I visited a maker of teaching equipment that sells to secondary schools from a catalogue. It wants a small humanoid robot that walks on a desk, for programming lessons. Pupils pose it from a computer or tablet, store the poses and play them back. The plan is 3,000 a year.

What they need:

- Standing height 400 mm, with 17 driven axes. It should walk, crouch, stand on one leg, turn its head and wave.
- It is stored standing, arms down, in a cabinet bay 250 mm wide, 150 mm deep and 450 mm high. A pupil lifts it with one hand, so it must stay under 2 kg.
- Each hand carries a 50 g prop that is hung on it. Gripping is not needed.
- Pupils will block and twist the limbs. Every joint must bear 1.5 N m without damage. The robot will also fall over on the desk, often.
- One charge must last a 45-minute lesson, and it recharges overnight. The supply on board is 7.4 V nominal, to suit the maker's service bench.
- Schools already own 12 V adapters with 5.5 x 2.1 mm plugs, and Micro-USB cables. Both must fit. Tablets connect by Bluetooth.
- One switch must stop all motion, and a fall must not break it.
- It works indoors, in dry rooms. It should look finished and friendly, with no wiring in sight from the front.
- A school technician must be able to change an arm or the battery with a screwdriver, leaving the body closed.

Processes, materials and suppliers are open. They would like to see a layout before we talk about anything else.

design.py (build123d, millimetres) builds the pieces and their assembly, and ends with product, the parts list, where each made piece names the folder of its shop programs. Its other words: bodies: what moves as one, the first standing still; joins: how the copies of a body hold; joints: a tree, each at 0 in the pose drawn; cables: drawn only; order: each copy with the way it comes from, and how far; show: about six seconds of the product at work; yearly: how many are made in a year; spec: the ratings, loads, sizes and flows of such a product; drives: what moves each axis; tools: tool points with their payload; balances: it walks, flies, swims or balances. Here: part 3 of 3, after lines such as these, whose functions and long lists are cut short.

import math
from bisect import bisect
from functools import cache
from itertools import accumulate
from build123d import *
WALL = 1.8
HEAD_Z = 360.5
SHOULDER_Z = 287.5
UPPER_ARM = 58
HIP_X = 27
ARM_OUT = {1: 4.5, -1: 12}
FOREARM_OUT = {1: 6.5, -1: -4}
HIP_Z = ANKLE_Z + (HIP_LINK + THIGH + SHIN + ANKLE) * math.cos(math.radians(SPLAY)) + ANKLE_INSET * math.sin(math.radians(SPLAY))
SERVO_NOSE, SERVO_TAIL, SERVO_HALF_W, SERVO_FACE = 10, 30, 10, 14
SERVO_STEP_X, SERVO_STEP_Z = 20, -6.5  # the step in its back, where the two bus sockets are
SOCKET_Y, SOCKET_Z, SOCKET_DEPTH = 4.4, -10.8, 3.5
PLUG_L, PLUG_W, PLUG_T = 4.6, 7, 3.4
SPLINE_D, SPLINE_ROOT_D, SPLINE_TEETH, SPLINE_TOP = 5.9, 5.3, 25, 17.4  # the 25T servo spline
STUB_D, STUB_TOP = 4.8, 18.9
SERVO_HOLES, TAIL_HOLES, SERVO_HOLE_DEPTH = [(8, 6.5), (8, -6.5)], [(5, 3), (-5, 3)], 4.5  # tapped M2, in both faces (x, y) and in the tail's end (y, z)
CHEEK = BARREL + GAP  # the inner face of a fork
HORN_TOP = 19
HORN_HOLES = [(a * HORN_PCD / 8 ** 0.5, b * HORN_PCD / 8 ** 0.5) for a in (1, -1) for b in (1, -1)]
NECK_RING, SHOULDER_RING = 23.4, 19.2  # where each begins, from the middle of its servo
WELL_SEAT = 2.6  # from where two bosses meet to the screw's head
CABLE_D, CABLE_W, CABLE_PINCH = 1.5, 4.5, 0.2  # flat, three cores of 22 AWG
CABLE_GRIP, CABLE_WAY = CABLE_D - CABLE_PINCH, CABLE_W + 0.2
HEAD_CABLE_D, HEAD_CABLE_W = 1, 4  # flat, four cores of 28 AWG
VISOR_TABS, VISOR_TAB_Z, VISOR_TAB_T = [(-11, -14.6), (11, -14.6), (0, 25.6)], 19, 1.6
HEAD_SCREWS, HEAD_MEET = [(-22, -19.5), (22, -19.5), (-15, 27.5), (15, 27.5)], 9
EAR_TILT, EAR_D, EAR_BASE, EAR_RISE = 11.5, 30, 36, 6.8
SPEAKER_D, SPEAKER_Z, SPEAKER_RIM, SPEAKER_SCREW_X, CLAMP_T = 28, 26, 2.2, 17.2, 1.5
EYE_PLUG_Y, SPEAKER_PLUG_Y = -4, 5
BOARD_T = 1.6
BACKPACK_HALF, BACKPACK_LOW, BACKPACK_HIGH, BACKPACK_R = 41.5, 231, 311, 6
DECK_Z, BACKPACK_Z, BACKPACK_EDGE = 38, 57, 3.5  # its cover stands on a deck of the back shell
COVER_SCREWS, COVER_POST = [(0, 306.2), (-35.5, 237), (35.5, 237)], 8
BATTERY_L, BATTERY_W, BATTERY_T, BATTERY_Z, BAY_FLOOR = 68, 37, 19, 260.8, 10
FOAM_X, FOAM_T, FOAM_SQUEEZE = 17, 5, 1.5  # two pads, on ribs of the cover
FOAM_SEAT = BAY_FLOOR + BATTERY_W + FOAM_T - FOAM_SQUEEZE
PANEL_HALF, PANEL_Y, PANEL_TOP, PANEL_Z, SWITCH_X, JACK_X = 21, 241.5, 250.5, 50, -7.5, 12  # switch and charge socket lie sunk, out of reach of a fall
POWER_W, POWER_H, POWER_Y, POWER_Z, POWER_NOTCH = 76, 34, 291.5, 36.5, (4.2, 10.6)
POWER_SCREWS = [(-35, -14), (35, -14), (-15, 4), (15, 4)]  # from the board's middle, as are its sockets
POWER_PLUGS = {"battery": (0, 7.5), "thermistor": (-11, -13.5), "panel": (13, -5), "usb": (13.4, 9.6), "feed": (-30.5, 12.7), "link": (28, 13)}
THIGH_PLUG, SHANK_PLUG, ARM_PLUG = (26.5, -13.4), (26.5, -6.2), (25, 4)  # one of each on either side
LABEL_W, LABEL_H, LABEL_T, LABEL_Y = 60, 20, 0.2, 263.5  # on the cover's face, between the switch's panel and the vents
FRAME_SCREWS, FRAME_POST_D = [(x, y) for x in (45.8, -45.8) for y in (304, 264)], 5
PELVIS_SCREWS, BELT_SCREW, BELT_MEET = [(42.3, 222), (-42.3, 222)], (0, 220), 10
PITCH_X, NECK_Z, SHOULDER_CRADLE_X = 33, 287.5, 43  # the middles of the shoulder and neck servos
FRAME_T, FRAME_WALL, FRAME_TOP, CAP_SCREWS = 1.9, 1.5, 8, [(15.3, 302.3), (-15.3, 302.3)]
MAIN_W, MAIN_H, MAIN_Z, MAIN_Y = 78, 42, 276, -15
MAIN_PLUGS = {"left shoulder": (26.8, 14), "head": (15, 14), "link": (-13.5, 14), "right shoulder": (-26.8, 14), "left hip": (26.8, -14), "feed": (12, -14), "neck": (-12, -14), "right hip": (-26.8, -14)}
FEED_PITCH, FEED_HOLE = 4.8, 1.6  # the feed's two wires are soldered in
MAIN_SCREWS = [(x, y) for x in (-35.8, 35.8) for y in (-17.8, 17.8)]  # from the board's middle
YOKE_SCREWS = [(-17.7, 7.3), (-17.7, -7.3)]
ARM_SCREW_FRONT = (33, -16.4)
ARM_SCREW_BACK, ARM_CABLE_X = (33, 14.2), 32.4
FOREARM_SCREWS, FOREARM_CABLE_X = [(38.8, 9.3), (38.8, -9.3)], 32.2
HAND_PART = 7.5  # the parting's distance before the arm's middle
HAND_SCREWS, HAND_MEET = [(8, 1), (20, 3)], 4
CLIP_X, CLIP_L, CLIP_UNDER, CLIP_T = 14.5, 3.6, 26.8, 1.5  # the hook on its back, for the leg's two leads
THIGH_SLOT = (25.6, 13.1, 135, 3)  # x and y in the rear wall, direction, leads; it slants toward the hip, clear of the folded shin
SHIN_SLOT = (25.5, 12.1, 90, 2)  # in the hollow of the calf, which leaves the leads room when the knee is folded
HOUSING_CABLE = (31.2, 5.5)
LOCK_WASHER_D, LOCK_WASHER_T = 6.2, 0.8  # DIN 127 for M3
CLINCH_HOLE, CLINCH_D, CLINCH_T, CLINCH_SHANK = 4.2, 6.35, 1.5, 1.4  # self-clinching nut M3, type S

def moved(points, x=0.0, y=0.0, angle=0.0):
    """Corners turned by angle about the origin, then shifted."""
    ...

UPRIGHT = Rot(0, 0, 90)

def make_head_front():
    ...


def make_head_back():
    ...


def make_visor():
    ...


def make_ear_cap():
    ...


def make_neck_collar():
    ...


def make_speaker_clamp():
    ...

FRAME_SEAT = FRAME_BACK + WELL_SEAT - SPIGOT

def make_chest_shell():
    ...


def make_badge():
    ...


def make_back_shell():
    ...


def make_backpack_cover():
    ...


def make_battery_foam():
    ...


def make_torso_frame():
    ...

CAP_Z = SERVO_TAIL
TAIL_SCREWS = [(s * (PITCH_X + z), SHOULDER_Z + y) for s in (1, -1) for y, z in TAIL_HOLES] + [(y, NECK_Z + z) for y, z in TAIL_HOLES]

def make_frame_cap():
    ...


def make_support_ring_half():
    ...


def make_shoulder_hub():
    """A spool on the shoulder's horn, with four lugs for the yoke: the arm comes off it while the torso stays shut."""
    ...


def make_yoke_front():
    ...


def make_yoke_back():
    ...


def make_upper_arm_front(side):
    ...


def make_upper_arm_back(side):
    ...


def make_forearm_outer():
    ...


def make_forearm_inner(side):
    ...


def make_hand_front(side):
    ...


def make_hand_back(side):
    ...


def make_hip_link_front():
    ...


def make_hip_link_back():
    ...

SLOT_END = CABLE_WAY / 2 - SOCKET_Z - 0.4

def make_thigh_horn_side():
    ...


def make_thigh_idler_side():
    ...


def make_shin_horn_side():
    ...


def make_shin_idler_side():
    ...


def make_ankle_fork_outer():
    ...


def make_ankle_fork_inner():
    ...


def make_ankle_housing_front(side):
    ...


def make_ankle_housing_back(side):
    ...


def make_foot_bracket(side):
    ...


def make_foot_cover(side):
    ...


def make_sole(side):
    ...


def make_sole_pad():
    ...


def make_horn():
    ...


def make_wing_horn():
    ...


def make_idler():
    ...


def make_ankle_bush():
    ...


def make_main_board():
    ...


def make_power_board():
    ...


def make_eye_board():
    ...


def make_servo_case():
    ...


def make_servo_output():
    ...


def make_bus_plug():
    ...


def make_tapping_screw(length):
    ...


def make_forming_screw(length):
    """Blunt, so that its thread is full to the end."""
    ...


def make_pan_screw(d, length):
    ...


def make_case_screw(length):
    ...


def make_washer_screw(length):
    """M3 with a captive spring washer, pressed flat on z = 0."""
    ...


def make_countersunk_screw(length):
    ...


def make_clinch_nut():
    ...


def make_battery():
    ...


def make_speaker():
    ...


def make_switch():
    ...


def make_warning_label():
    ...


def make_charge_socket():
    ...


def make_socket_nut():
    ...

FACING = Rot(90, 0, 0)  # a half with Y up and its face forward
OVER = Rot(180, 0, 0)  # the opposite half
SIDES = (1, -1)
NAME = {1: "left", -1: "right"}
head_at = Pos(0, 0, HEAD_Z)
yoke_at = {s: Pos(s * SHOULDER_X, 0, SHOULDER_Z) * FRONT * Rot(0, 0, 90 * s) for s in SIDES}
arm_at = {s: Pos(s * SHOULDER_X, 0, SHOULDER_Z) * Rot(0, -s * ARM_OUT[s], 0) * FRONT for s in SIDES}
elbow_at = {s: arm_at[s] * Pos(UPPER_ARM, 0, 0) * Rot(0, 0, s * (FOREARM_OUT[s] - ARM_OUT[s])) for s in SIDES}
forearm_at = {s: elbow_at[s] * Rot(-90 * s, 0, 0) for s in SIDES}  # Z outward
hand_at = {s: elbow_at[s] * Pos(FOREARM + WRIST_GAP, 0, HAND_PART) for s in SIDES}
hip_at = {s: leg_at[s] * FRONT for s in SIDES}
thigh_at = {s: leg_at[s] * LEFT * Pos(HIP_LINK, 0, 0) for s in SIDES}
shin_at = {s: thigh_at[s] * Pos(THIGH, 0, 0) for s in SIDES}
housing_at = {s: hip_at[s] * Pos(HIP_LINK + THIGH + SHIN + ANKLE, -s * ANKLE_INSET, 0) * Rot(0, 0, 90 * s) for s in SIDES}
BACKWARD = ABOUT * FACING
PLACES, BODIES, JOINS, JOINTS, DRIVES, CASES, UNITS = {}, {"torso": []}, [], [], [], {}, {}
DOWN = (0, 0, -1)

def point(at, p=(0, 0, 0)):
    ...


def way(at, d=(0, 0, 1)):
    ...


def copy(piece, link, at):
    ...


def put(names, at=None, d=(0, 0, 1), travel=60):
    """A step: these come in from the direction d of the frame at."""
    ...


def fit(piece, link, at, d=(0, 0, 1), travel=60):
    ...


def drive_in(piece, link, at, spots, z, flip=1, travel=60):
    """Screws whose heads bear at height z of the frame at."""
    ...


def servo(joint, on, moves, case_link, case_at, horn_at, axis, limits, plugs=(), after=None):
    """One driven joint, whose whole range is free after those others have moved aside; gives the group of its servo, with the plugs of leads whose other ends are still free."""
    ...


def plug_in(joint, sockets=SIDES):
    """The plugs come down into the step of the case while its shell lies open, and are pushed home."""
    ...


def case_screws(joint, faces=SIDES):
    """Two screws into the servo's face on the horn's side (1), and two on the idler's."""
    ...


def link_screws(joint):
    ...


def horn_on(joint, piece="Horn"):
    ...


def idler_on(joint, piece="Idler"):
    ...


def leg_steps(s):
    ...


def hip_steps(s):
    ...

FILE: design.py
def arm_steps(s):
    n = NAME[s]
    yoke, arm, forearm = (f"{n} {link}" for link in ("yoke", "upper arm", "forearm"))
    pitch_at, bent = (s * PITCH_X, 0, SHOULDER_Z), FOREARM_OUT[s] - ARM_OUT[s]
    inner, back = forearm_at[s] * OVER, arm_at[s] * OVER
    return [
        servo(f"{n} shoulder pitch", "torso", yoke, "torso", Plane(pitch_at, (0, 1, 0), (s, 0, 0)).location, Plane(pitch_at, (0, 0, 1), (s, 0, 0)).location, [-1, 0, 0], (-90, 90), (s,)),
        servo(f"{n} shoulder roll", yoke, arm, arm, back, yoke_at[s] * OVER, [0, -s, 0], (-ARM_OUT[s], 150 - ARM_OUT[s]), after={f"{n} shoulder pitch": 60}),
        servo(f"{n} elbow", arm, forearm, forearm, elbow_at[s] * OVER, back * Pos(UPPER_ARM, 0, 0), [0, -s, 0], (-80 - bent, 80 - bent), (s,), after={f"{n} shoulder roll": 80}),
        {"group": f"{n} hand", "steps": [
            put(copy(f"Hand back {n}", forearm, hand_at[s] * OVER)),
            fit(f"Hand front {n}", forearm, hand_at[s]),
            drive_in("Shell screw", forearm, hand_at[s] * OVER, HAND_SCREWS, HAND_MEET + WELL_SEAT, -s),
        ]},
        {"group": f"{n} forearm unit", "steps": [
            put(copy("Forearm outer", forearm, forearm_at[s])),
            put(f"@{n} elbow servo", inner), put(f"@{n} hand", inner),
            fit(f"Forearm inner {n}", forearm, inner),
            drive_in("Shell screw", forearm, inner, FOREARM_SCREWS, WELL_SEAT),
            *case_screws(f"{n} elbow"), *horn_on(f"{n} elbow"), *idler_on(f"{n} elbow"),
        ]},
        {"group": f"{n} arm", "steps": [
            put(copy(f"Upper arm back {n}", arm, back)),
            put(f"@{n} shoulder roll servo", arm_at[s]), put(f"@{n} forearm unit", arm_at[s]), link_screws(f"{n} elbow"),
            plug_in(f"{n} shoulder roll"),
            fit(f"Upper arm front {n}", arm, arm_at[s]),
            drive_in("Shell screw", arm, arm_at[s], [ARM_SCREW_FRONT], WELL_SEAT, s),
            drive_in("Shell screw", arm, back, [ARM_SCREW_BACK], WELL_SEAT, -s),
            *case_screws(f"{n} shoulder roll"), *horn_on(f"{n} shoulder roll"), *idler_on(f"{n} shoulder roll"),
            fit("Yoke back", yoke, yoke_at[s] * OVER), link_screws(f"{n} shoulder roll"),
        ]},
    ]


def turret_steps(joint, piece):
    """The horn of a servo in the frame, and the hub or collar on it."""
    return [*horn_on(joint), fit(piece, *CASES[joint][2:]), link_screws(joint)]


def shoulder_steps(s):
    n, front, back = NAME[s], yoke_at[s], yoke_at[s] * OVER
    return [
        put(f"@{n} arm", back, travel=100),
        drive_in("Shell screw", f"{n} yoke", back, YOKE_SCREWS, CHEEK + WELL_SEAT),
        fit("Yoke front", f"{n} yoke", front),
        drive_in("Shell screw", f"{n} yoke", front, YOKE_SCREWS, CHEEK + WELL_SEAT),
    ]


RINGS = {"neck": NECK_RING, "left shoulder pitch": SHOULDER_RING, "right shoulder pitch": SHOULDER_RING}


def ring_halves(turn):
    return put([copy("Support ring half", "torso", CASES[j][1] * Pos(0, 0, z) * Rot(0, 0, turn)) for j, z in RINGS.items()], FACING)


neck_at = Pos(0, 0, NECK_Z)
face_at, skull_at = head_at * FACING, head_at * BACKWARD
main_at = FACING * Pos(0, MAIN_Z, -MAIN_Y)
power_at = BACKWARD * Pos(0, POWER_Y, POWER_Z)
eye_at = face_at * Pos(0, 0, VISOR_TAB_Z - BOARD_T)
panel_at = BACKWARD * Pos(0, PANEL_Y, PANEL_Z)
ORDER = [
    servo("neck", "torso", "head", "torso", neck_at * UPRIGHT, neck_at, [0, 0, 1], (-80, 80), (1,)),
    *arm_steps(1), *arm_steps(-1), *leg_steps(1), *leg_steps(-1),
    {"group": "core", "steps": [
        put(copy("Torso frame", "torso", BACKWARD)),
        *[put(f"@{j} servo", BACKWARD) for j in RINGS],
        fit("Frame cap", "torso", BACKWARD),
        drive_in("Case screw", "torso", BACKWARD, TAIL_SCREWS, CAP_Z + FRAME_T),
        drive_in("Shell screw", "torso", BACKWARD, CAP_SCREWS, FRAME_TOP + WELL_SEAT),
        fit("Power board", "torso", power_at),
        drive_in("Short screw", "torso", power_at, POWER_SCREWS, BOARD_T),
        fit("Main board", "torso", main_at),
        drive_in("Short screw", "torso", main_at, MAIN_SCREWS, BOARD_T),
        *turret_steps("neck", "Neck collar"), *turret_steps("left shoulder pitch", "Shoulder hub"), *turret_steps("right shoulder pitch", "Shoulder hub"),
    ]},
    {"group": "face", "steps": [
        put(copy("Head front", "head", face_at)),
        fit("Visor", "head", face_at, DOWN),
        drive_in("Short screw", "head", face_at * OVER, VISOR_TABS[2:], -VISOR_TAB_Z, -1),
        fit("Eye board", "head", eye_at, DOWN),
        drive_in("Shell screw", "head", eye_at * OVER, VISOR_TABS[:2], 0, -1),
    ]},
    {"group": "skull", "steps": [
        put(copy("Head back", "head", skull_at)),
        fit("Speaker", "head", skull_at * Pos(0, 0, SPEAKER_Z), DOWN),
        fit("Speaker clamp", "head", skull_at * Pos(0, 0, SPEAKER_Z) * OVER),
        drive_in("Short screw", "head", skull_at * OVER, [(s * SPEAKER_SCREW_X, 0) for s in SIDES], CLAMP_T - SPEAKER_Z),
    ]},
    {"group": "cover", "steps": [
        put(copy("Backpack cover", "torso", BACKWARD)),
        fit("Power switch", "torso", panel_at * Pos(SWITCH_X, 0, 0)),
        fit("Charge socket", "torso", panel_at * Pos(JACK_X, 0, 0)),
        fit("Socket nut", "torso", panel_at * Pos(JACK_X, 0, -WALL) * OVER),
        put([copy("Battery foam", "torso", BACKWARD * Pos(s * FOAM_X, BATTERY_Z, FOAM_SEAT - FOAM_T)) for s in SIDES], BACKWARD, DOWN),
        fit("Warning label", "torso", BACKWARD * Pos(0, LABEL_Y, BACKPACK_Z)),
    ]},
    put(copy("Back shell", "torso", BACKWARD)),
    ring_halves(-90),
    put("@core", FACING, travel=90),
    *[put(f"@{NAME[s]} hip roll servo", FACING) for s in SIDES],
    ring_halves(90),
    fit("Chest shell", "torso", FACING),
    drive_in("Shell screw", "torso", BACKWARD, FRAME_SCREWS, FRAME_SEAT, travel=80),
    drive_in("Shell screw", "torso", BACKWARD, PELVIS_SCREWS, WELL_SEAT),
    drive_in("Shell screw", "torso", BACKWARD, [BELT_SCREW], WELL_SEAT - BELT_MEET, travel=80),
    *hip_steps(-1), *hip_steps(1),  # the right leg first: its pitch horn faces the left leg
    *shoulder_steps(1), *shoulder_steps(-1),
    put("@skull", skull_at),
    put([copy("Ear cap", "head", head_at * Rot(0, s * (90 + EAR_TILT), 0)) for s in SIDES], face_at),
    put("@face", face_at),
    drive_in("Shell screw", "head", skull_at, HEAD_SCREWS, WELL_SEAT - HEAD_MEET),
    # The free ends of the limbs' six leads, and the pack's two, now go into the open power board; the cover shuts on them
    fit("Battery", "torso", BACKWARD * Pos(0, BATTERY_Z, BAY_FLOOR + BATTERY_W / 2)),
    put("@cover", BACKWARD),
    drive_in("Shell screw", "torso", BACKWARD, COVER_SCREWS, DECK_Z + WELL_SEAT),
    fit("Badge", "torso", FACING),
]
JOINS += [["Badge-1", "Chest shell-1", "glue"], *[[f"Battery foam-{k}", "Backpack cover-1", "glue"] for k in (1, 2)], ["Power switch-1", "Backpack cover-1", "snap"], ["Warning label-1", "Backpack cover-1", "glue"]]


# ================================================================ Leads
# A flat bus lead is drawn by its thickness, and its cores are parted near a plug; the plugs at the boards are left out
# Behind each slot that grips it, a cable tie round the lead takes a pull off its plug
# Each lead that crosses a joint lies behind it in a loop, 5 or more longer than the joint's whole range asks, and nowhere as far back as the backpack

PLUG_END = SERVO_STEP_X - SOCKET_DEPTH + PLUG_L
WORLD = Location()
X, Y, Z = Vector(1, 0, 0), Vector(0, 1, 0), Vector(0, 0, 1)


def run(link, at, *stops):
    """Points (x, y, z, direction) of a lead, in the frame at."""
    return [[link, point(at, stop[:3]), way(at, tuple(stop[3]))] for stop in stops]


def back_along(points):
    return [[link, p, [-v for v in d]] for link, p, d in points[::-1]]


def from_servo(joint, socket_side):
    return run(*CASES[joint][:2], (PLUG_END, socket_side * SOCKET_Y, SOCKET_Z, X))


def to_servo(joint, socket_side):
    return back_along(from_servo(joint, socket_side))


def from_board(plug, aside=0.0):
    """Out of a socket of the main board, and round the board's nearer edge to the back."""
    x, y = MAIN_PLUGS[plug][0] + aside, MAIN_PLUGS[plug][1]
    up = math.copysign(6.2, y)
    return run("torso", main_at, (x, y, BOARD_T, Z), (x, y, 9.5, Z), (x, y + up, 15.7, Y * up), (x, y + 2 * up, 9.5, -Z), (x, y + 2 * up, -6, -Z))


def lead(colour, *parts, d=CABLE_D):
    return {"d": d, "finish": f"{colour} plastic", "through": [p for part in parts for p in part]}


def from_power(s, plug, high):
    """Out of a socket on the back of the power board, on the robot's side s."""
    return run("torso", power_at, (-s * plug[0], plug[1], BOARD_T, Z), (-s * plug[0], plug[1], high - POWER_Z, Z))


def arm_leads(s):
    n, x, z, deck = NAME[s], s * (PITCH_X + SOCKET_Z), POWER_Y + ARM_PLUG[1], DECK_Z + CABLE_GRIP / 2
    arm, forearm, roll = f"{n} upper arm", f"{n} forearm", f"{n} shoulder roll"
    top, hole, cuff, y, bend = SHOULDER_Z + SOCKET_Y, ARM_CABLE_X, FOREARM_CABLE_X, s * SOCKET_Y, 4.7

    def past_tail(link, at, x, y):
        return run(link, at, (x - bend, y, -SOCKET_Z, X), (x, y, -SOCKET_Z - bend, -Z), (x, y, -23, -Z))

    return [
        lead("black", from_board(f"{n} shoulder"), run("torso", WORLD, (x, 21.3, top + 10, Y), (x, 26.3, top + 5, -Z)), to_servo(f"{n} shoulder pitch", s)),
        lead("black", from_power(s, ARM_PLUG, 47.5), run("torso", WORLD, (s * (ARM_PLUG[0] + bend), 47.5 + bend, z, X * s), (s * (ARM_PLUG[0] + 2 * bend), 47.5, z, -Y), (s * (ARM_PLUG[0] + 2 * bend), deck + bend, z, -Y), (s * (ARM_PLUG[0] + 3 * bend), deck, z, X * s), (s * 43, deck, z, X * s)),
             run(f"{n} yoke", WORLD, (s * 60, 47, 305, X * s), (s * 82, 34, 300, X * s - 0.5 * Z - 0.3 * Y), (s * 91.5, 33, 286, 0.4 * Y - Z)),
             run(arm, arm_at[s], (hole - 10, y + s, -46, X), (hole, y, -29, Z)), back_along(past_tail(arm, arm_at[s], hole, y)), to_servo(roll, -s)),
        lead("black", from_servo(roll, s), past_tail(arm, arm_at[s], hole, -y), run(arm, arm_at[s], (hole + 7, -y, -32, X - 0.3 * Z), (UPPER_ARM, -y, -36, X)),
             run(forearm, elbow_at[s], (cuff - 7, -y, -32, X + 0.3 * Z)), back_along(past_tail(forearm, elbow_at[s], cuff, -y)), to_servo(f"{n} elbow", s)),
    ]


def leg_leads(s):
    n, tail, y, z = NAME[s], HIP_Z + SERVO_TAIL, -SOCKET_Z, CABLE_WAY / 2 - SLOT_END
    thigh, shin, roll, pitch, knee, ankle = (f"{n} {word}" for word in ("thigh", "shin", "hip roll", "hip pitch", "knee", "ankle pitch"))
    outer, hole_x, hole_y, cuff = s * (HIP_X + SOCKET_Y), HOUSING_CABLE[0], s * HOUSING_CABLE[1], SHIN_SLOT[0]

    def in_slot(k, along):
        """A point in the thigh's slot, for the lead nearest the hip (-1), the middle one, or that nearest the knee."""
        (x, y, _), = moved([(along, -k * (CABLE_D - 0.05), 0)], *THIGH_SLOT[:3])
        return x, y, z

    def to_thigh(k, plug):
        """Over the pack, out under the cover, through the hip link's hook and into the thigh; k = 1 lies on k = 0."""
        x, over, deck = s * plug[0], 52 + 1.7 * k, DECK_Z + CABLE_GRIP / 2 + k * CABLE_D
        hook = CLIP_UNDER - CABLE_D / 2 - (1 - k) * (CABLE_D - CABLE_PINCH / 2)
        return (from_power(s, plug, over - 4.7) + run("torso", WORLD, (x, over, POWER_Y + plug[1] - 4.7, -Z), (x, over, 266, -Z), (x, deck, BACKPACK_LOW + 4, -Z), (x, deck, BACKPACK_LOW - 1, -Z))
                + run(f"{n} hip link", hip_at[s], (CLIP_X - 3, 0, -hook, X), (CLIP_X + 3, 0, -hook, X))
                + run(thigh, thigh_at[s], (-4, 49 + 1.7 * k, z / 2, X), (10.5 + 1.7 * k, 30 + k, z, 0.35 * X - Y), (*in_slot(k - 1, 4), X - Y), (*in_slot(k - 1, 0.3), X - Y)))

    return [
        lead("black", from_board(f"{n} hip"), run("torso", WORLD, (outer, y - 6.5, tail + 3, Y), (outer, y, tail - 3.5, -Z)), to_servo(roll, -s)),
        lead("black", to_thigh(0, THIGH_PLUG), run(thigh, thigh_at[s], (25.7, 9, z, -Y)), to_servo(pitch, 1)),
        lead("black", from_servo(pitch, -1), run(thigh, thigh_at[s], (28.5, -8.5, -10, X - Y), (31, -15, -10, -Y), (31, -18.5, -10, -Y), (36, -23.5, -10.4, X)), to_servo(knee, -1)),
        lead("black", to_thigh(1, SHANK_PLUG), run(thigh, thigh_at[s], (28.4, 6.5, z, -Y), (28.4, -2, z, -Y), (33.1, -6.7, z, X), (37.8, -2, z, Y), (34, 2.6, z, 0.2 * Y - X), (30.1, 7.3, z, Y), (*in_slot(1, -1.6), Y - X), (*in_slot(1, 4), Y - X), (27.2, 25.2, z, X)),
             run(shin, shin_at[s], (-4, 26, z, X), (cuff - 6.5, 24, z, X), (cuff - CABLE_D / 2, 18, z, -Y), (cuff - CABLE_D / 2, 1.6, z, -Y)), to_servo(ankle, 1)),
        lead("black", from_servo(ankle, -1), run(shin, shin_at[s], (cuff + CABLE_D / 2, 9.1, z, Y), (cuff + CABLE_D / 2, 20, z, Y), (cuff + 21, 45, -4 + 3 * s, X + 0.5 * s * Z)),
             run(f"{n} ankle", housing_at[s], (hole_x - 3, hole_y + s * 10, -30, 0.4 * X - Y * s + 0.6 * Z), (hole_x, hole_y, -18, Z), (hole_x, hole_y, 5.9, Z), (hole_x - 4.9, s * 5, y, -X)), to_servo(f"{n} ankle roll", -s)),
    ]

def head_leads():
    """One flat lead of four cores up the neck, pin 1 to pin 1, with slack in the chest for the head to turn and half a twist in the head; and the speaker's two."""
    x, y = MAIN_PLUGS["head"]
    eye_y, z, plug_z = BOARD_T - VISOR_TAB_Z, NECK_Z + HORN_TOP, HEAD_Z + EYE_PLUG_Y

    def core(k):
        low, high = Vector(0, -9.2, z + 4), Vector(0, -1, HEAD_Z - 11)
        twist = [(*(low + (high - low) * turn / 180 + Vector(k, 0).rotate(Axis.Z, turn)), Z + 0.2 * Y) for turn in range(0, 181, 45)]
        return (run("torso", main_at, (x + 2 * k, y, BOARD_T, Z), (x + k, y, 10, Z), (x - 5, y, 15 + k, -X), (-4, y + 2, 16 + k, -X), (-9, y + 7, 14 + k, Y), (0.7 * k - 3, y + 13, 6 + 0.7 * k, X - Z))
                + run("head", WORLD, (k, -14.2, z - 3.8, Y), (k, -10.9, z - 0.5, Z + 0.15 * Y), *twist, (-k, -8, plug_z, -Y), (-2 * k, eye_y, plug_z, -Y)))

    return [
        *[lead("grey", core((n - 1.5) * HEAD_CABLE_D), d=HEAD_CABLE_D) for n in range(4)],
        *[lead(colour, run("head", WORLD, (s, eye_y, HEAD_Z + SPEAKER_PLUG_Y, Y), (s, -8, HEAD_Z + SPEAKER_PLUG_Y, Y), (3 * s, 6, HEAD_Z - 15, Y), (3.5 * s, SPEAKER_Z - 1.6, HEAD_Z - 7.2, Y)), d=1) for colour, s in (("red", 1), ("black", -1))],
    ]


def torso_leads():
    low, neck, face = MAIN_Z - MAIN_H / 2 - 5.4, MAIN_PLUGS["neck"][0], POWER_Z + BOARD_T
    (pack_x, pack_z), (sense_x, sense_z), (panel_x, panel_z), _, (feed_x, feed_z), (link_x, link_z) = ((-x, POWER_Y + y) for x, y in POWER_PLUGS.values())
    (fed_x, fed_y), (linked_x, linked_y), switch, jack = MAIN_PLUGS["feed"], MAIN_PLUGS["link"], -SWITCH_X, -JACK_X
    ends = [[(-5.2, 38.6, PANEL_Y + 3, -Y - 0.8 * Z), (0, 34, PANEL_Y - 0.5, X), (switch - 3.9, 34, PANEL_Y - 0.5, X)],
            [(-6.6, 37.5, PANEL_Y + 4.6, -Y - 0.4 * Z), (-1, 32, PANEL_Y + 3.8, X), (switch - 3.5, 32, PANEL_Y + 3.8, X), (switch + 3.1, 33.4, PANEL_Y + 1.7, X)],
            *[[(x, 36, PANEL_Y + 6.4, -Y), (x - 1.1, 31.5, PANEL_Y + 1.9, -Z - 0.25 * X), (jack + dx, 36, PANEL_Y - 2.6, Y), (jack + dx, PANEL_Z - 13, PANEL_Y - 2.6, Y)] for x, dx in ((-8.6, 1.2), (-11, -1.2))]]
    return [
        lead("black", from_board("neck"), run("torso", WORLD, (neck, -4.5, low, Y), (neck - 1, 2, low + 6.5, Z), (-14.5, 2, 270, Z), (-14.5, 8.5, 276.5, Y), (-14.5, 21.3, 276.7, Y), (-9.5, 26.3, 276.7, X)), to_servo("neck", 1)),
        *[lead(colour, run("torso", WORLD, (pack_x + dx, face + 2.6, pack_z, -Z), (pack_x + dx, face + 2.6, pack_z - 13, -Z), (pack_x + dx, 51.5, 264.5, -Z), (pack_x + dx, 46.3, 256.9, -Y - 0.4 * Z)), d=2.6) for colour, dx in (("red", -2.5), ("black", 2.5))],
        lead("white", run("torso", WORLD, (sense_x, face, sense_z, Y), (sense_x, 47, sense_z, Y), (sense_x - 1, 51.5, sense_z - 4.5, -Z), (sense_x - 2.5, 45, 266.6, -Y - 0.5 * Z)), d=1),
        *[lead(colour, run("torso", WORLD, (feed_x, POWER_Z, feed_z + pin, -Y), (feed_x, 18, feed_z + pin, -Y), (feed_x + 2.6 + 0.7 * pin, -14, feed_z - 1.5 + 0.1 * pin, -Y), (feed_x + 3.4 + 0.6 * pin, -23, feed_z - 11.5, -Z), (24.6 + pin, -25.5, 280 - 0.6 * pin, -X - 0.7 * Z)),
               run("torso", main_at, (hole + 2, fed_y + 7.6, 11.4, -Y - 0.4 * X), (hole, fed_y, 4, -Z), (hole, fed_y, BOARD_T, -Z)), d=2.3) for colour, s in (("red", -1), ("black", 1)) for pin, hole in [(2 * s, fed_x + s * FEED_PITCH / 2)]],
        lead("grey", run("torso", WORLD, (link_x, POWER_Z, link_z, -Y), (link_x, 22, link_z, -Y), (link_x - 2, -17, link_z + 0.5, -Y)), run("torso", main_at, (linked_x - 6, linked_y + 6, 14, X - Y + 0.3 * Z), (linked_x, linked_y, 9.5, -Z), (linked_x, linked_y, BOARD_T, -Z)), d=1),
        *[lead(colour, run("torso", WORLD, (x, face, panel_z, Y), (x, 47.5, panel_z, Y), (x, 52, panel_z - 4.5, -Z), (lane, 51.5, 266, -Z), (lane, 45.6, 252.8, -Z - Y), *end), d=1.4)
          for k, (colour, end) in enumerate(zip(("orange", "orange", "red", "black"), ends)) for x, lane in [(panel_x + 3 - 2 * k, -5.4 - 1.5 * k)]],
    ]


# ================================================================ The product

WHITE, BLUE, BLACK = "#f3f4f8 plastic", "#0f35b8 plastic", "#0c0c0e plastic"
SERVO = "serial bus servo 7.4 V, 1.5 N m, 1.5 A, 300:1, 40 x 20 x 38, with potentiometer"


def made(name, material, finish):
    return {name: {"folder": name.lower().replace(" ", "_"), "material": material, "finish": finish}}


def tapped(d, pitch, holes, z0, z1):
    return [{"male": False, "d": d, "pitch": pitch, "from": [x, y, z0], "to": [x, y, z1]} for x, y in holes]


def shank(d, pitch, length):
    return [{"male": True, "d": d, "pitch": pitch, "from": [0, 0, 0], "to": [0, 0, -length]}]


PIECES = {}
for names, material, finish in (
    (("Head front", "Head back", "Neck collar", "Chest shell", "Back shell", "Backpack cover", "Yoke front", "Yoke back", "Forearm outer", "Forearm inner {}", "Hand front {}", "Hand back {}",
      "Thigh horn side", "Thigh idler side", "Shin horn side", "Shin idler side"), "ABS", WHITE),
    (("Shoulder hub", "Ankle fork outer", "Ankle fork inner", "Ankle housing front {}", "Ankle housing back {}"), "PC-ABS", WHITE),
    (("Ear cap", "Upper arm front {}", "Upper arm back {}"), "ABS", BLUE),
    (("Hip link front", "Hip link back"), "PC-ABS", BLUE),
    (("Foot cover {}", "Sole {}", "Badge", "Speaker clamp"), "ABS", BLACK),
    (("Visor",), "PC", "#08090c plastic"),  # smoked, so that the eye lamps shine through
    (("Torso frame", "Frame cap"), "PA6-GF30", BLACK),
    (("Idler", "Ankle bush"), "acetal (POM)", BLACK),
    (("Support ring half",), "acetal (POM)", WHITE),
    (("Wing horn",), "zinc", "zinc"),
    (("Foot bracket {}",), "aluminium 5052-H32", "#8c7f68 anodised aluminium"),
    (("Sole pad",), "rubber", "black rubber"),
    (("Battery foam",), "foam", "black foam"),
    (("Main board", "Power board", "Eye board"), "FR4", "green"),
):
    for name in names:
        for s in SIDES:
            PIECES |= made(name.format(NAME[s]), material, finish)
PIECES |= {
    "Servo case": {"bought": SERVO, "material": "PA6-GF30", "finish": "#18181a plastic", "grams": 48, "threads": [
        *tapped(3, 0.5, [(0, 0)], -STUB_TOP, 7.5 - STUB_TOP), *[hole for s in SIDES for hole in tapped(2, 0.4, SERVO_HOLES, s * SERVO_FACE, s * (SERVO_FACE - SERVO_HOLE_DEPTH))],
        *[{"male": False, "d": 2, "pitch": 0.4, "from": [SERVO_TAIL, y, z], "to": [SERVO_TAIL - SERVO_HOLE_DEPTH, y, z]} for y, z in TAIL_HOLES]]},
    "Servo output": {"bought": SERVO, "material": "steel", "finish": "steel", "grams": 2.5, "threads": tapped(3, 0.5, [(0, 0)], SPLINE_TOP, SPLINE_TOP - 6.5)},
    "Horn": {"bought": "servo horn 25T, round, 20 across, 4 x M3 on a circle of 14", "material": "aluminium 6061-T6", "finish": "aluminium", "grams": 1.8, "threads": tapped(3, 0.5, HORN_HOLES, HORN_TOP, CHEEK)},
    "Bus plug": {"bought": "crimp plug, 3 poles, 2.0 pitch, keyed, 3 A", "material": "PA6", "finish": "white plastic", "grams": 0.2},
    "Battery": {"bought": "Li-ion battery pack 7.4 V 2500 mAh 20 A, 30 A peak, 2 x 18650, with protection circuit, thermistor and XT30 plug", "finish": "#2a6fd0 plastic", "grams": 96},
    "Speaker": {"bought": "speaker 28 mm, 8 ohm, 1 W", "material": "steel", "finish": "zinc steel", "grams": 6},
    "Power switch": {"bought": "rocker switch KCD1, 21 x 15, snap-in, 6 A", "material": "PA6", "finish": "black plastic", "grams": 3.5},
    "Charge socket": {"bought": "JACK 5.5x2.1"},
    "Socket nut": {"bought": "ISO4035 M8x1"},
    "Warning label": {"bought": "self-adhesive label, polyester film, 60 x 20 x 0.2, printed: Hold the robot by its body while you switch it off", "finish": "#ffd200 plastic", "grams": 0.3},
    "Shell screw": {"bought": "TAPPING 2.2x9.5", "finish": "blackened steel"},
    "Short screw": {"bought": "thread-forming screw for plastics 2.2x6, pan head, blunt", "material": "steel", "finish": "blackened steel", "grams": 0.25, "threads": shank(2.2, -0.98, 6)},
    # The machine screws have a locking patch, or a spring washer
    "Horn screw": {"bought": "ISO7045 M3x6", "finish": "blackened steel"},
    "Link screw": {"bought": "ISO7045 M3x4", "finish": "zinc steel"},
    "Case screw": {"bought": "wafer head screw M2x5", "material": "steel", "finish": "blackened steel", "grams": 0.15, "threads": shank(2, 0.4, 5)},
    "Plate screw": {"bought": "ISO7045 M2x5", "finish": "zinc steel"},
    "Bracket screw": {"bought": "pan head screw M3x4 with captive spring washer", "material": "steel", "finish": "zinc steel", "grams": 0.65, "threads": shank(3, 0.5, 4 - LOCK_WASHER_T)},
    "Sole screw": {"bought": "ISO10642 M3x6"},
    "Clinch nut": {"bought": "self-clinching nut M3, type S, shank 1.4", "material": "steel", "finish": "zinc steel", "grams": 0.4, "threads": tapped(3, 0.5, [(0, 0)], -CLINCH_SHANK, CLINCH_T)},
}


def both(**angles):
    return {f"{NAME[s]} {joint.replace('_', ' ')}": angle for joint, angle in angles.items() for s in SIDES}


SHOW = [
    {"light": True, "seconds": 0.2},
    {"move": {"neck": 45, **both(shoulder_roll=70, elbow=35)}, "seconds": 0.9},
    {"move": {"neck": -45, "left shoulder roll": 125, "left elbow": 50, "right shoulder roll": 20, "right elbow": -20}, "seconds": 0.8},
    {"move": {"left elbow": -15}, "seconds": 0.4},
    {"move": {"left elbow": 50}, "seconds": 0.4},
    {"move": {"neck": 0, **both(shoulder_pitch=85, shoulder_roll=8, elbow=-15, hip_pitch=38, knee=70, ankle_pitch=32)}, "seconds": 1.1},
    {"move": {**both(shoulder_pitch=0, shoulder_roll=45, elbow=0, hip_pitch=0, knee=0, ankle_pitch=0), "right hip roll": -14, "right ankle roll": 14, "left hip roll": 14, "left ankle roll": -14}, "seconds": 1},
    {"move": {"left hip pitch": 45, "left knee": 75, "left ankle pitch": 30, "right shoulder pitch": 40, "left shoulder pitch": -30}, "seconds": 0.8},
    {"move": {"neck": 0, **both(shoulder_pitch=0, shoulder_roll=0, elbow=0, hip_roll=0, hip_pitch=0, knee=0, ankle_pitch=0, ankle_roll=0)}, "seconds": 1},
]

if __name__ == "__main__":
    def copies(name, piece):
        return [at * piece for at in PLACES[name]]

    assembly = Compound(children=[
        *copies("Back shell", make_back_shell()),  # Back shell
        *copies("Chest shell", make_chest_shell()),  # Chest shell
        *copies("Badge", make_badge()),  # Badge
        *copies("Torso frame", make_torso_frame()),  # Torso frame
        *copies("Frame cap", make_frame_cap()),  # Frame cap
        *copies("Backpack cover", make_backpack_cover()),  # Backpack cover
        *copies("Battery foam", make_battery_foam()),  # Battery foam
        *copies("Battery", make_battery()),  # Battery
        *copies("Main board", make_main_board()),  # Main board
        *copies("Power board", make_power_board()),  # Power board
        *copies("Charge socket", make_charge_socket()),  # Charge socket
        *copies("Socket nut", make_socket_nut()),  # Socket nut
        *copies("Support ring half", make_support_ring_half()),  # Support ring half
        *copies("Shoulder hub", make_shoulder_hub()),  # Shoulder hub
        *copies("Neck collar", make_neck_collar()),  # Neck collar
        *copies("Head front", make_head_front()),  # Head front
        *copies("Head back", make_head_back()),  # Head back
        *copies("Visor", make_visor()),  # Visor
        *copies("Ear cap", make_ear_cap()),  # Ear cap
        *copies("Eye board", make_eye_board()),  # Eye board
        *copies("Speaker", make_speaker()),  # Speaker
        *copies("Speaker clamp", make_speaker_clamp()),  # Speaker clamp
        *copies("Yoke front", make_yoke_front()),  # Yoke front
        *copies("Yoke back", make_yoke_back()),  # Yoke back
        *copies("Forearm outer", make_forearm_outer()),  # Forearm outer
        *copies("Hip link front", make_hip_link_front()),  # Hip link front
        *copies("Hip link back", make_hip_link_back()),  # Hip link back
        *copies("Thigh horn side", make_thigh_horn_side()),  # Thigh horn side
        *copies("Thigh idler side", make_thigh_idler_side()),  # Thigh idler side
        *copies("Shin horn side", make_shin_horn_side()),  # Shin horn side
        *copies("Shin idler side", make_shin_idler_side()),  # Shin idler side
        *copies("Ankle fork outer", make_ankle_fork_outer()),  # Ankle fork outer
        *copies("Ankle fork inner", make_ankle_fork_inner()),  # Ankle fork inner
        *copies("Ankle bush", make_ankle_bush()),  # Ankle bush
        *copies("Sole pad", make_sole_pad()),  # Sole pad
        *copies("Servo case", make_servo_case()),  # Servo case
        *copies("Servo output", make_servo_output()),  # Servo output
        *copies("Bus plug", make_bus_plug()),  # Bus plug
        *copies("Horn", make_horn()),  # Horn
        *copies("Wing horn", make_wing_horn()),  # Wing horn
        *copies("Idler", make_idler()),  # Idler
        *copies("Upper arm front left", make_upper_arm_front(1)),  # Upper arm front left
        *copies("Upper arm front right", make_upper_arm_front(-1)),  # Upper arm front right
        *copies("Upper arm back left", make_upper_arm_back(1)),  # Upper arm back left
        *copies("Upper arm back right", make_upper_arm_back(-1)),  # Upper arm back right
        *copies("Forearm inner left", make_forearm_inner(1)),  # Forearm inner left
        *copies("Forearm inner right", make_forearm_inner(-1)),  # Forearm inner right
        *copies("Hand front left", make_hand_front(1)),  # Hand front left
        *copies("Hand front right", make_hand_front(-1)),  # Hand front right
        *copies("Hand back left", make_hand_back(1)),  # Hand back left
        *copies("Hand back right", make_hand_back(-1)),  # Hand back right
        *copies("Ankle housing front left", make_ankle_housing_front(1)),  # Ankle housing front left
        *copies("Ankle housing front right", make_ankle_housing_front(-1)),  # Ankle housing front right
        *copies("Ankle housing back left", make_ankle_housing_back(1)),  # Ankle housing back left
        *copies("Ankle housing back right", make_ankle_housing_back(-1)),  # Ankle housing back right
        *copies("Foot bracket left", make_foot_bracket(1)),  # Foot bracket left
        *copies("Foot bracket right", make_foot_bracket(-1)),  # Foot bracket right
        *copies("Foot cover left", make_foot_cover(1)),  # Foot cover left
        *copies("Foot cover right", make_foot_cover(-1)),  # Foot cover right
        *copies("Sole left", make_sole(1)),  # Sole left
        *copies("Sole right", make_sole(-1)),  # Sole right
        *copies("Power switch", make_switch()),  # Power switch
        *copies("Warning label", make_warning_label()),  # Warning label
        *copies("Shell screw", make_tapping_screw(9.5)),  # Shell screw
        *copies("Short screw", make_forming_screw(6)),  # Short screw
        *copies("Case screw", make_case_screw(5)),  # Case screw
        *copies("Link screw", make_pan_screw(3, 4)),  # Link screw
        *copies("Horn screw", make_pan_screw(3, 6)),  # Horn screw
        *copies("Plate screw", make_pan_screw(2, 5)),  # Plate screw
        *copies("Bracket screw", make_washer_screw(4)),  # Bracket screw
        *copies("Sole screw", make_countersunk_screw(6)),  # Sole screw
        *copies("Clinch nut", make_clinch_nut()),  # Clinch nut
    ])

product = {
    "name": "Educational biped robot, 17 axes",
    "yearly": 3000,
    "pieces": PIECES,
    "bodies": BODIES,
    "joins": JOINS,
    "joints": JOINTS,
    "drives": DRIVES,
    "tools": [{"on": f"Hand back {NAME[s]}-1", "at": point(hand_at[s], (33, -s * 10, -HAND_PART)), "payload_kg": 0.05} for s in SIDES],
    "balances": True,
    # Rails. Pack: 7.4 V (8.4 V full), 20 A and 30 A at peaks, through its own protection and an XT30 plug to the power board; its thermistor has a plug of its own.
    # Servo rail: 7.4 V, 25.5 A with all seventeen servos at their peak of 1.5 A, behind two MOSFETs that the rocker switch and the controller cut.
    #   No three-core bus lead (22 AWG, 3 A plugs) feeds more than two servos, and each has a resettable fuse against a short.
    #   From the power board, 3 A each, on either side: shoulder roll and elbow; hip pitch and knee; ankle pitch and ankle roll.
    #   From the main board, 1.5 A each: neck, both shoulder pitch and both hip roll servos; its feed (0.75 mm2, 10 A plug and fuse) carries their 7.5 A.
    #   Each servo has its own H-bridge and potentiometer, and no brake; it lets go when it stalls, as on a finger in a joint.
    # Logic rail: 3.3 V, 0.5 A, from the regulator behind the rocker switch and a resettable fuse: controller with radio, bus buffer, amplifier.
    # Link lead between the boards: switched pack, ground, bus, rail on, USB.
    # Head lead, up the neck: eye lamps, 25 mA from the switched pack; speaker, from the amplifier.
    # Charging: the socket takes a plain 12 V adapter (10 to 15 V); the power board's charger gives 1 A, ends at 8.4 V, and stops when the pack is too hot or cold.
    "cables": [*torso_leads(), *head_leads(), *arm_leads(1), *arm_leads(-1), *leg_leads(1), *leg_leads(-1)],
    "order": ORDER,
    "show": SHOW,
    "spec": {
        "grams": 1650,
        "size": [None, None, 400],
        "volts": 7.4,
        "loads": [{"joint": drive["joint"], "newton_metres": drive["peak"]} for drive in DRIVES if not drive["joint"].startswith("right")],
    },
}
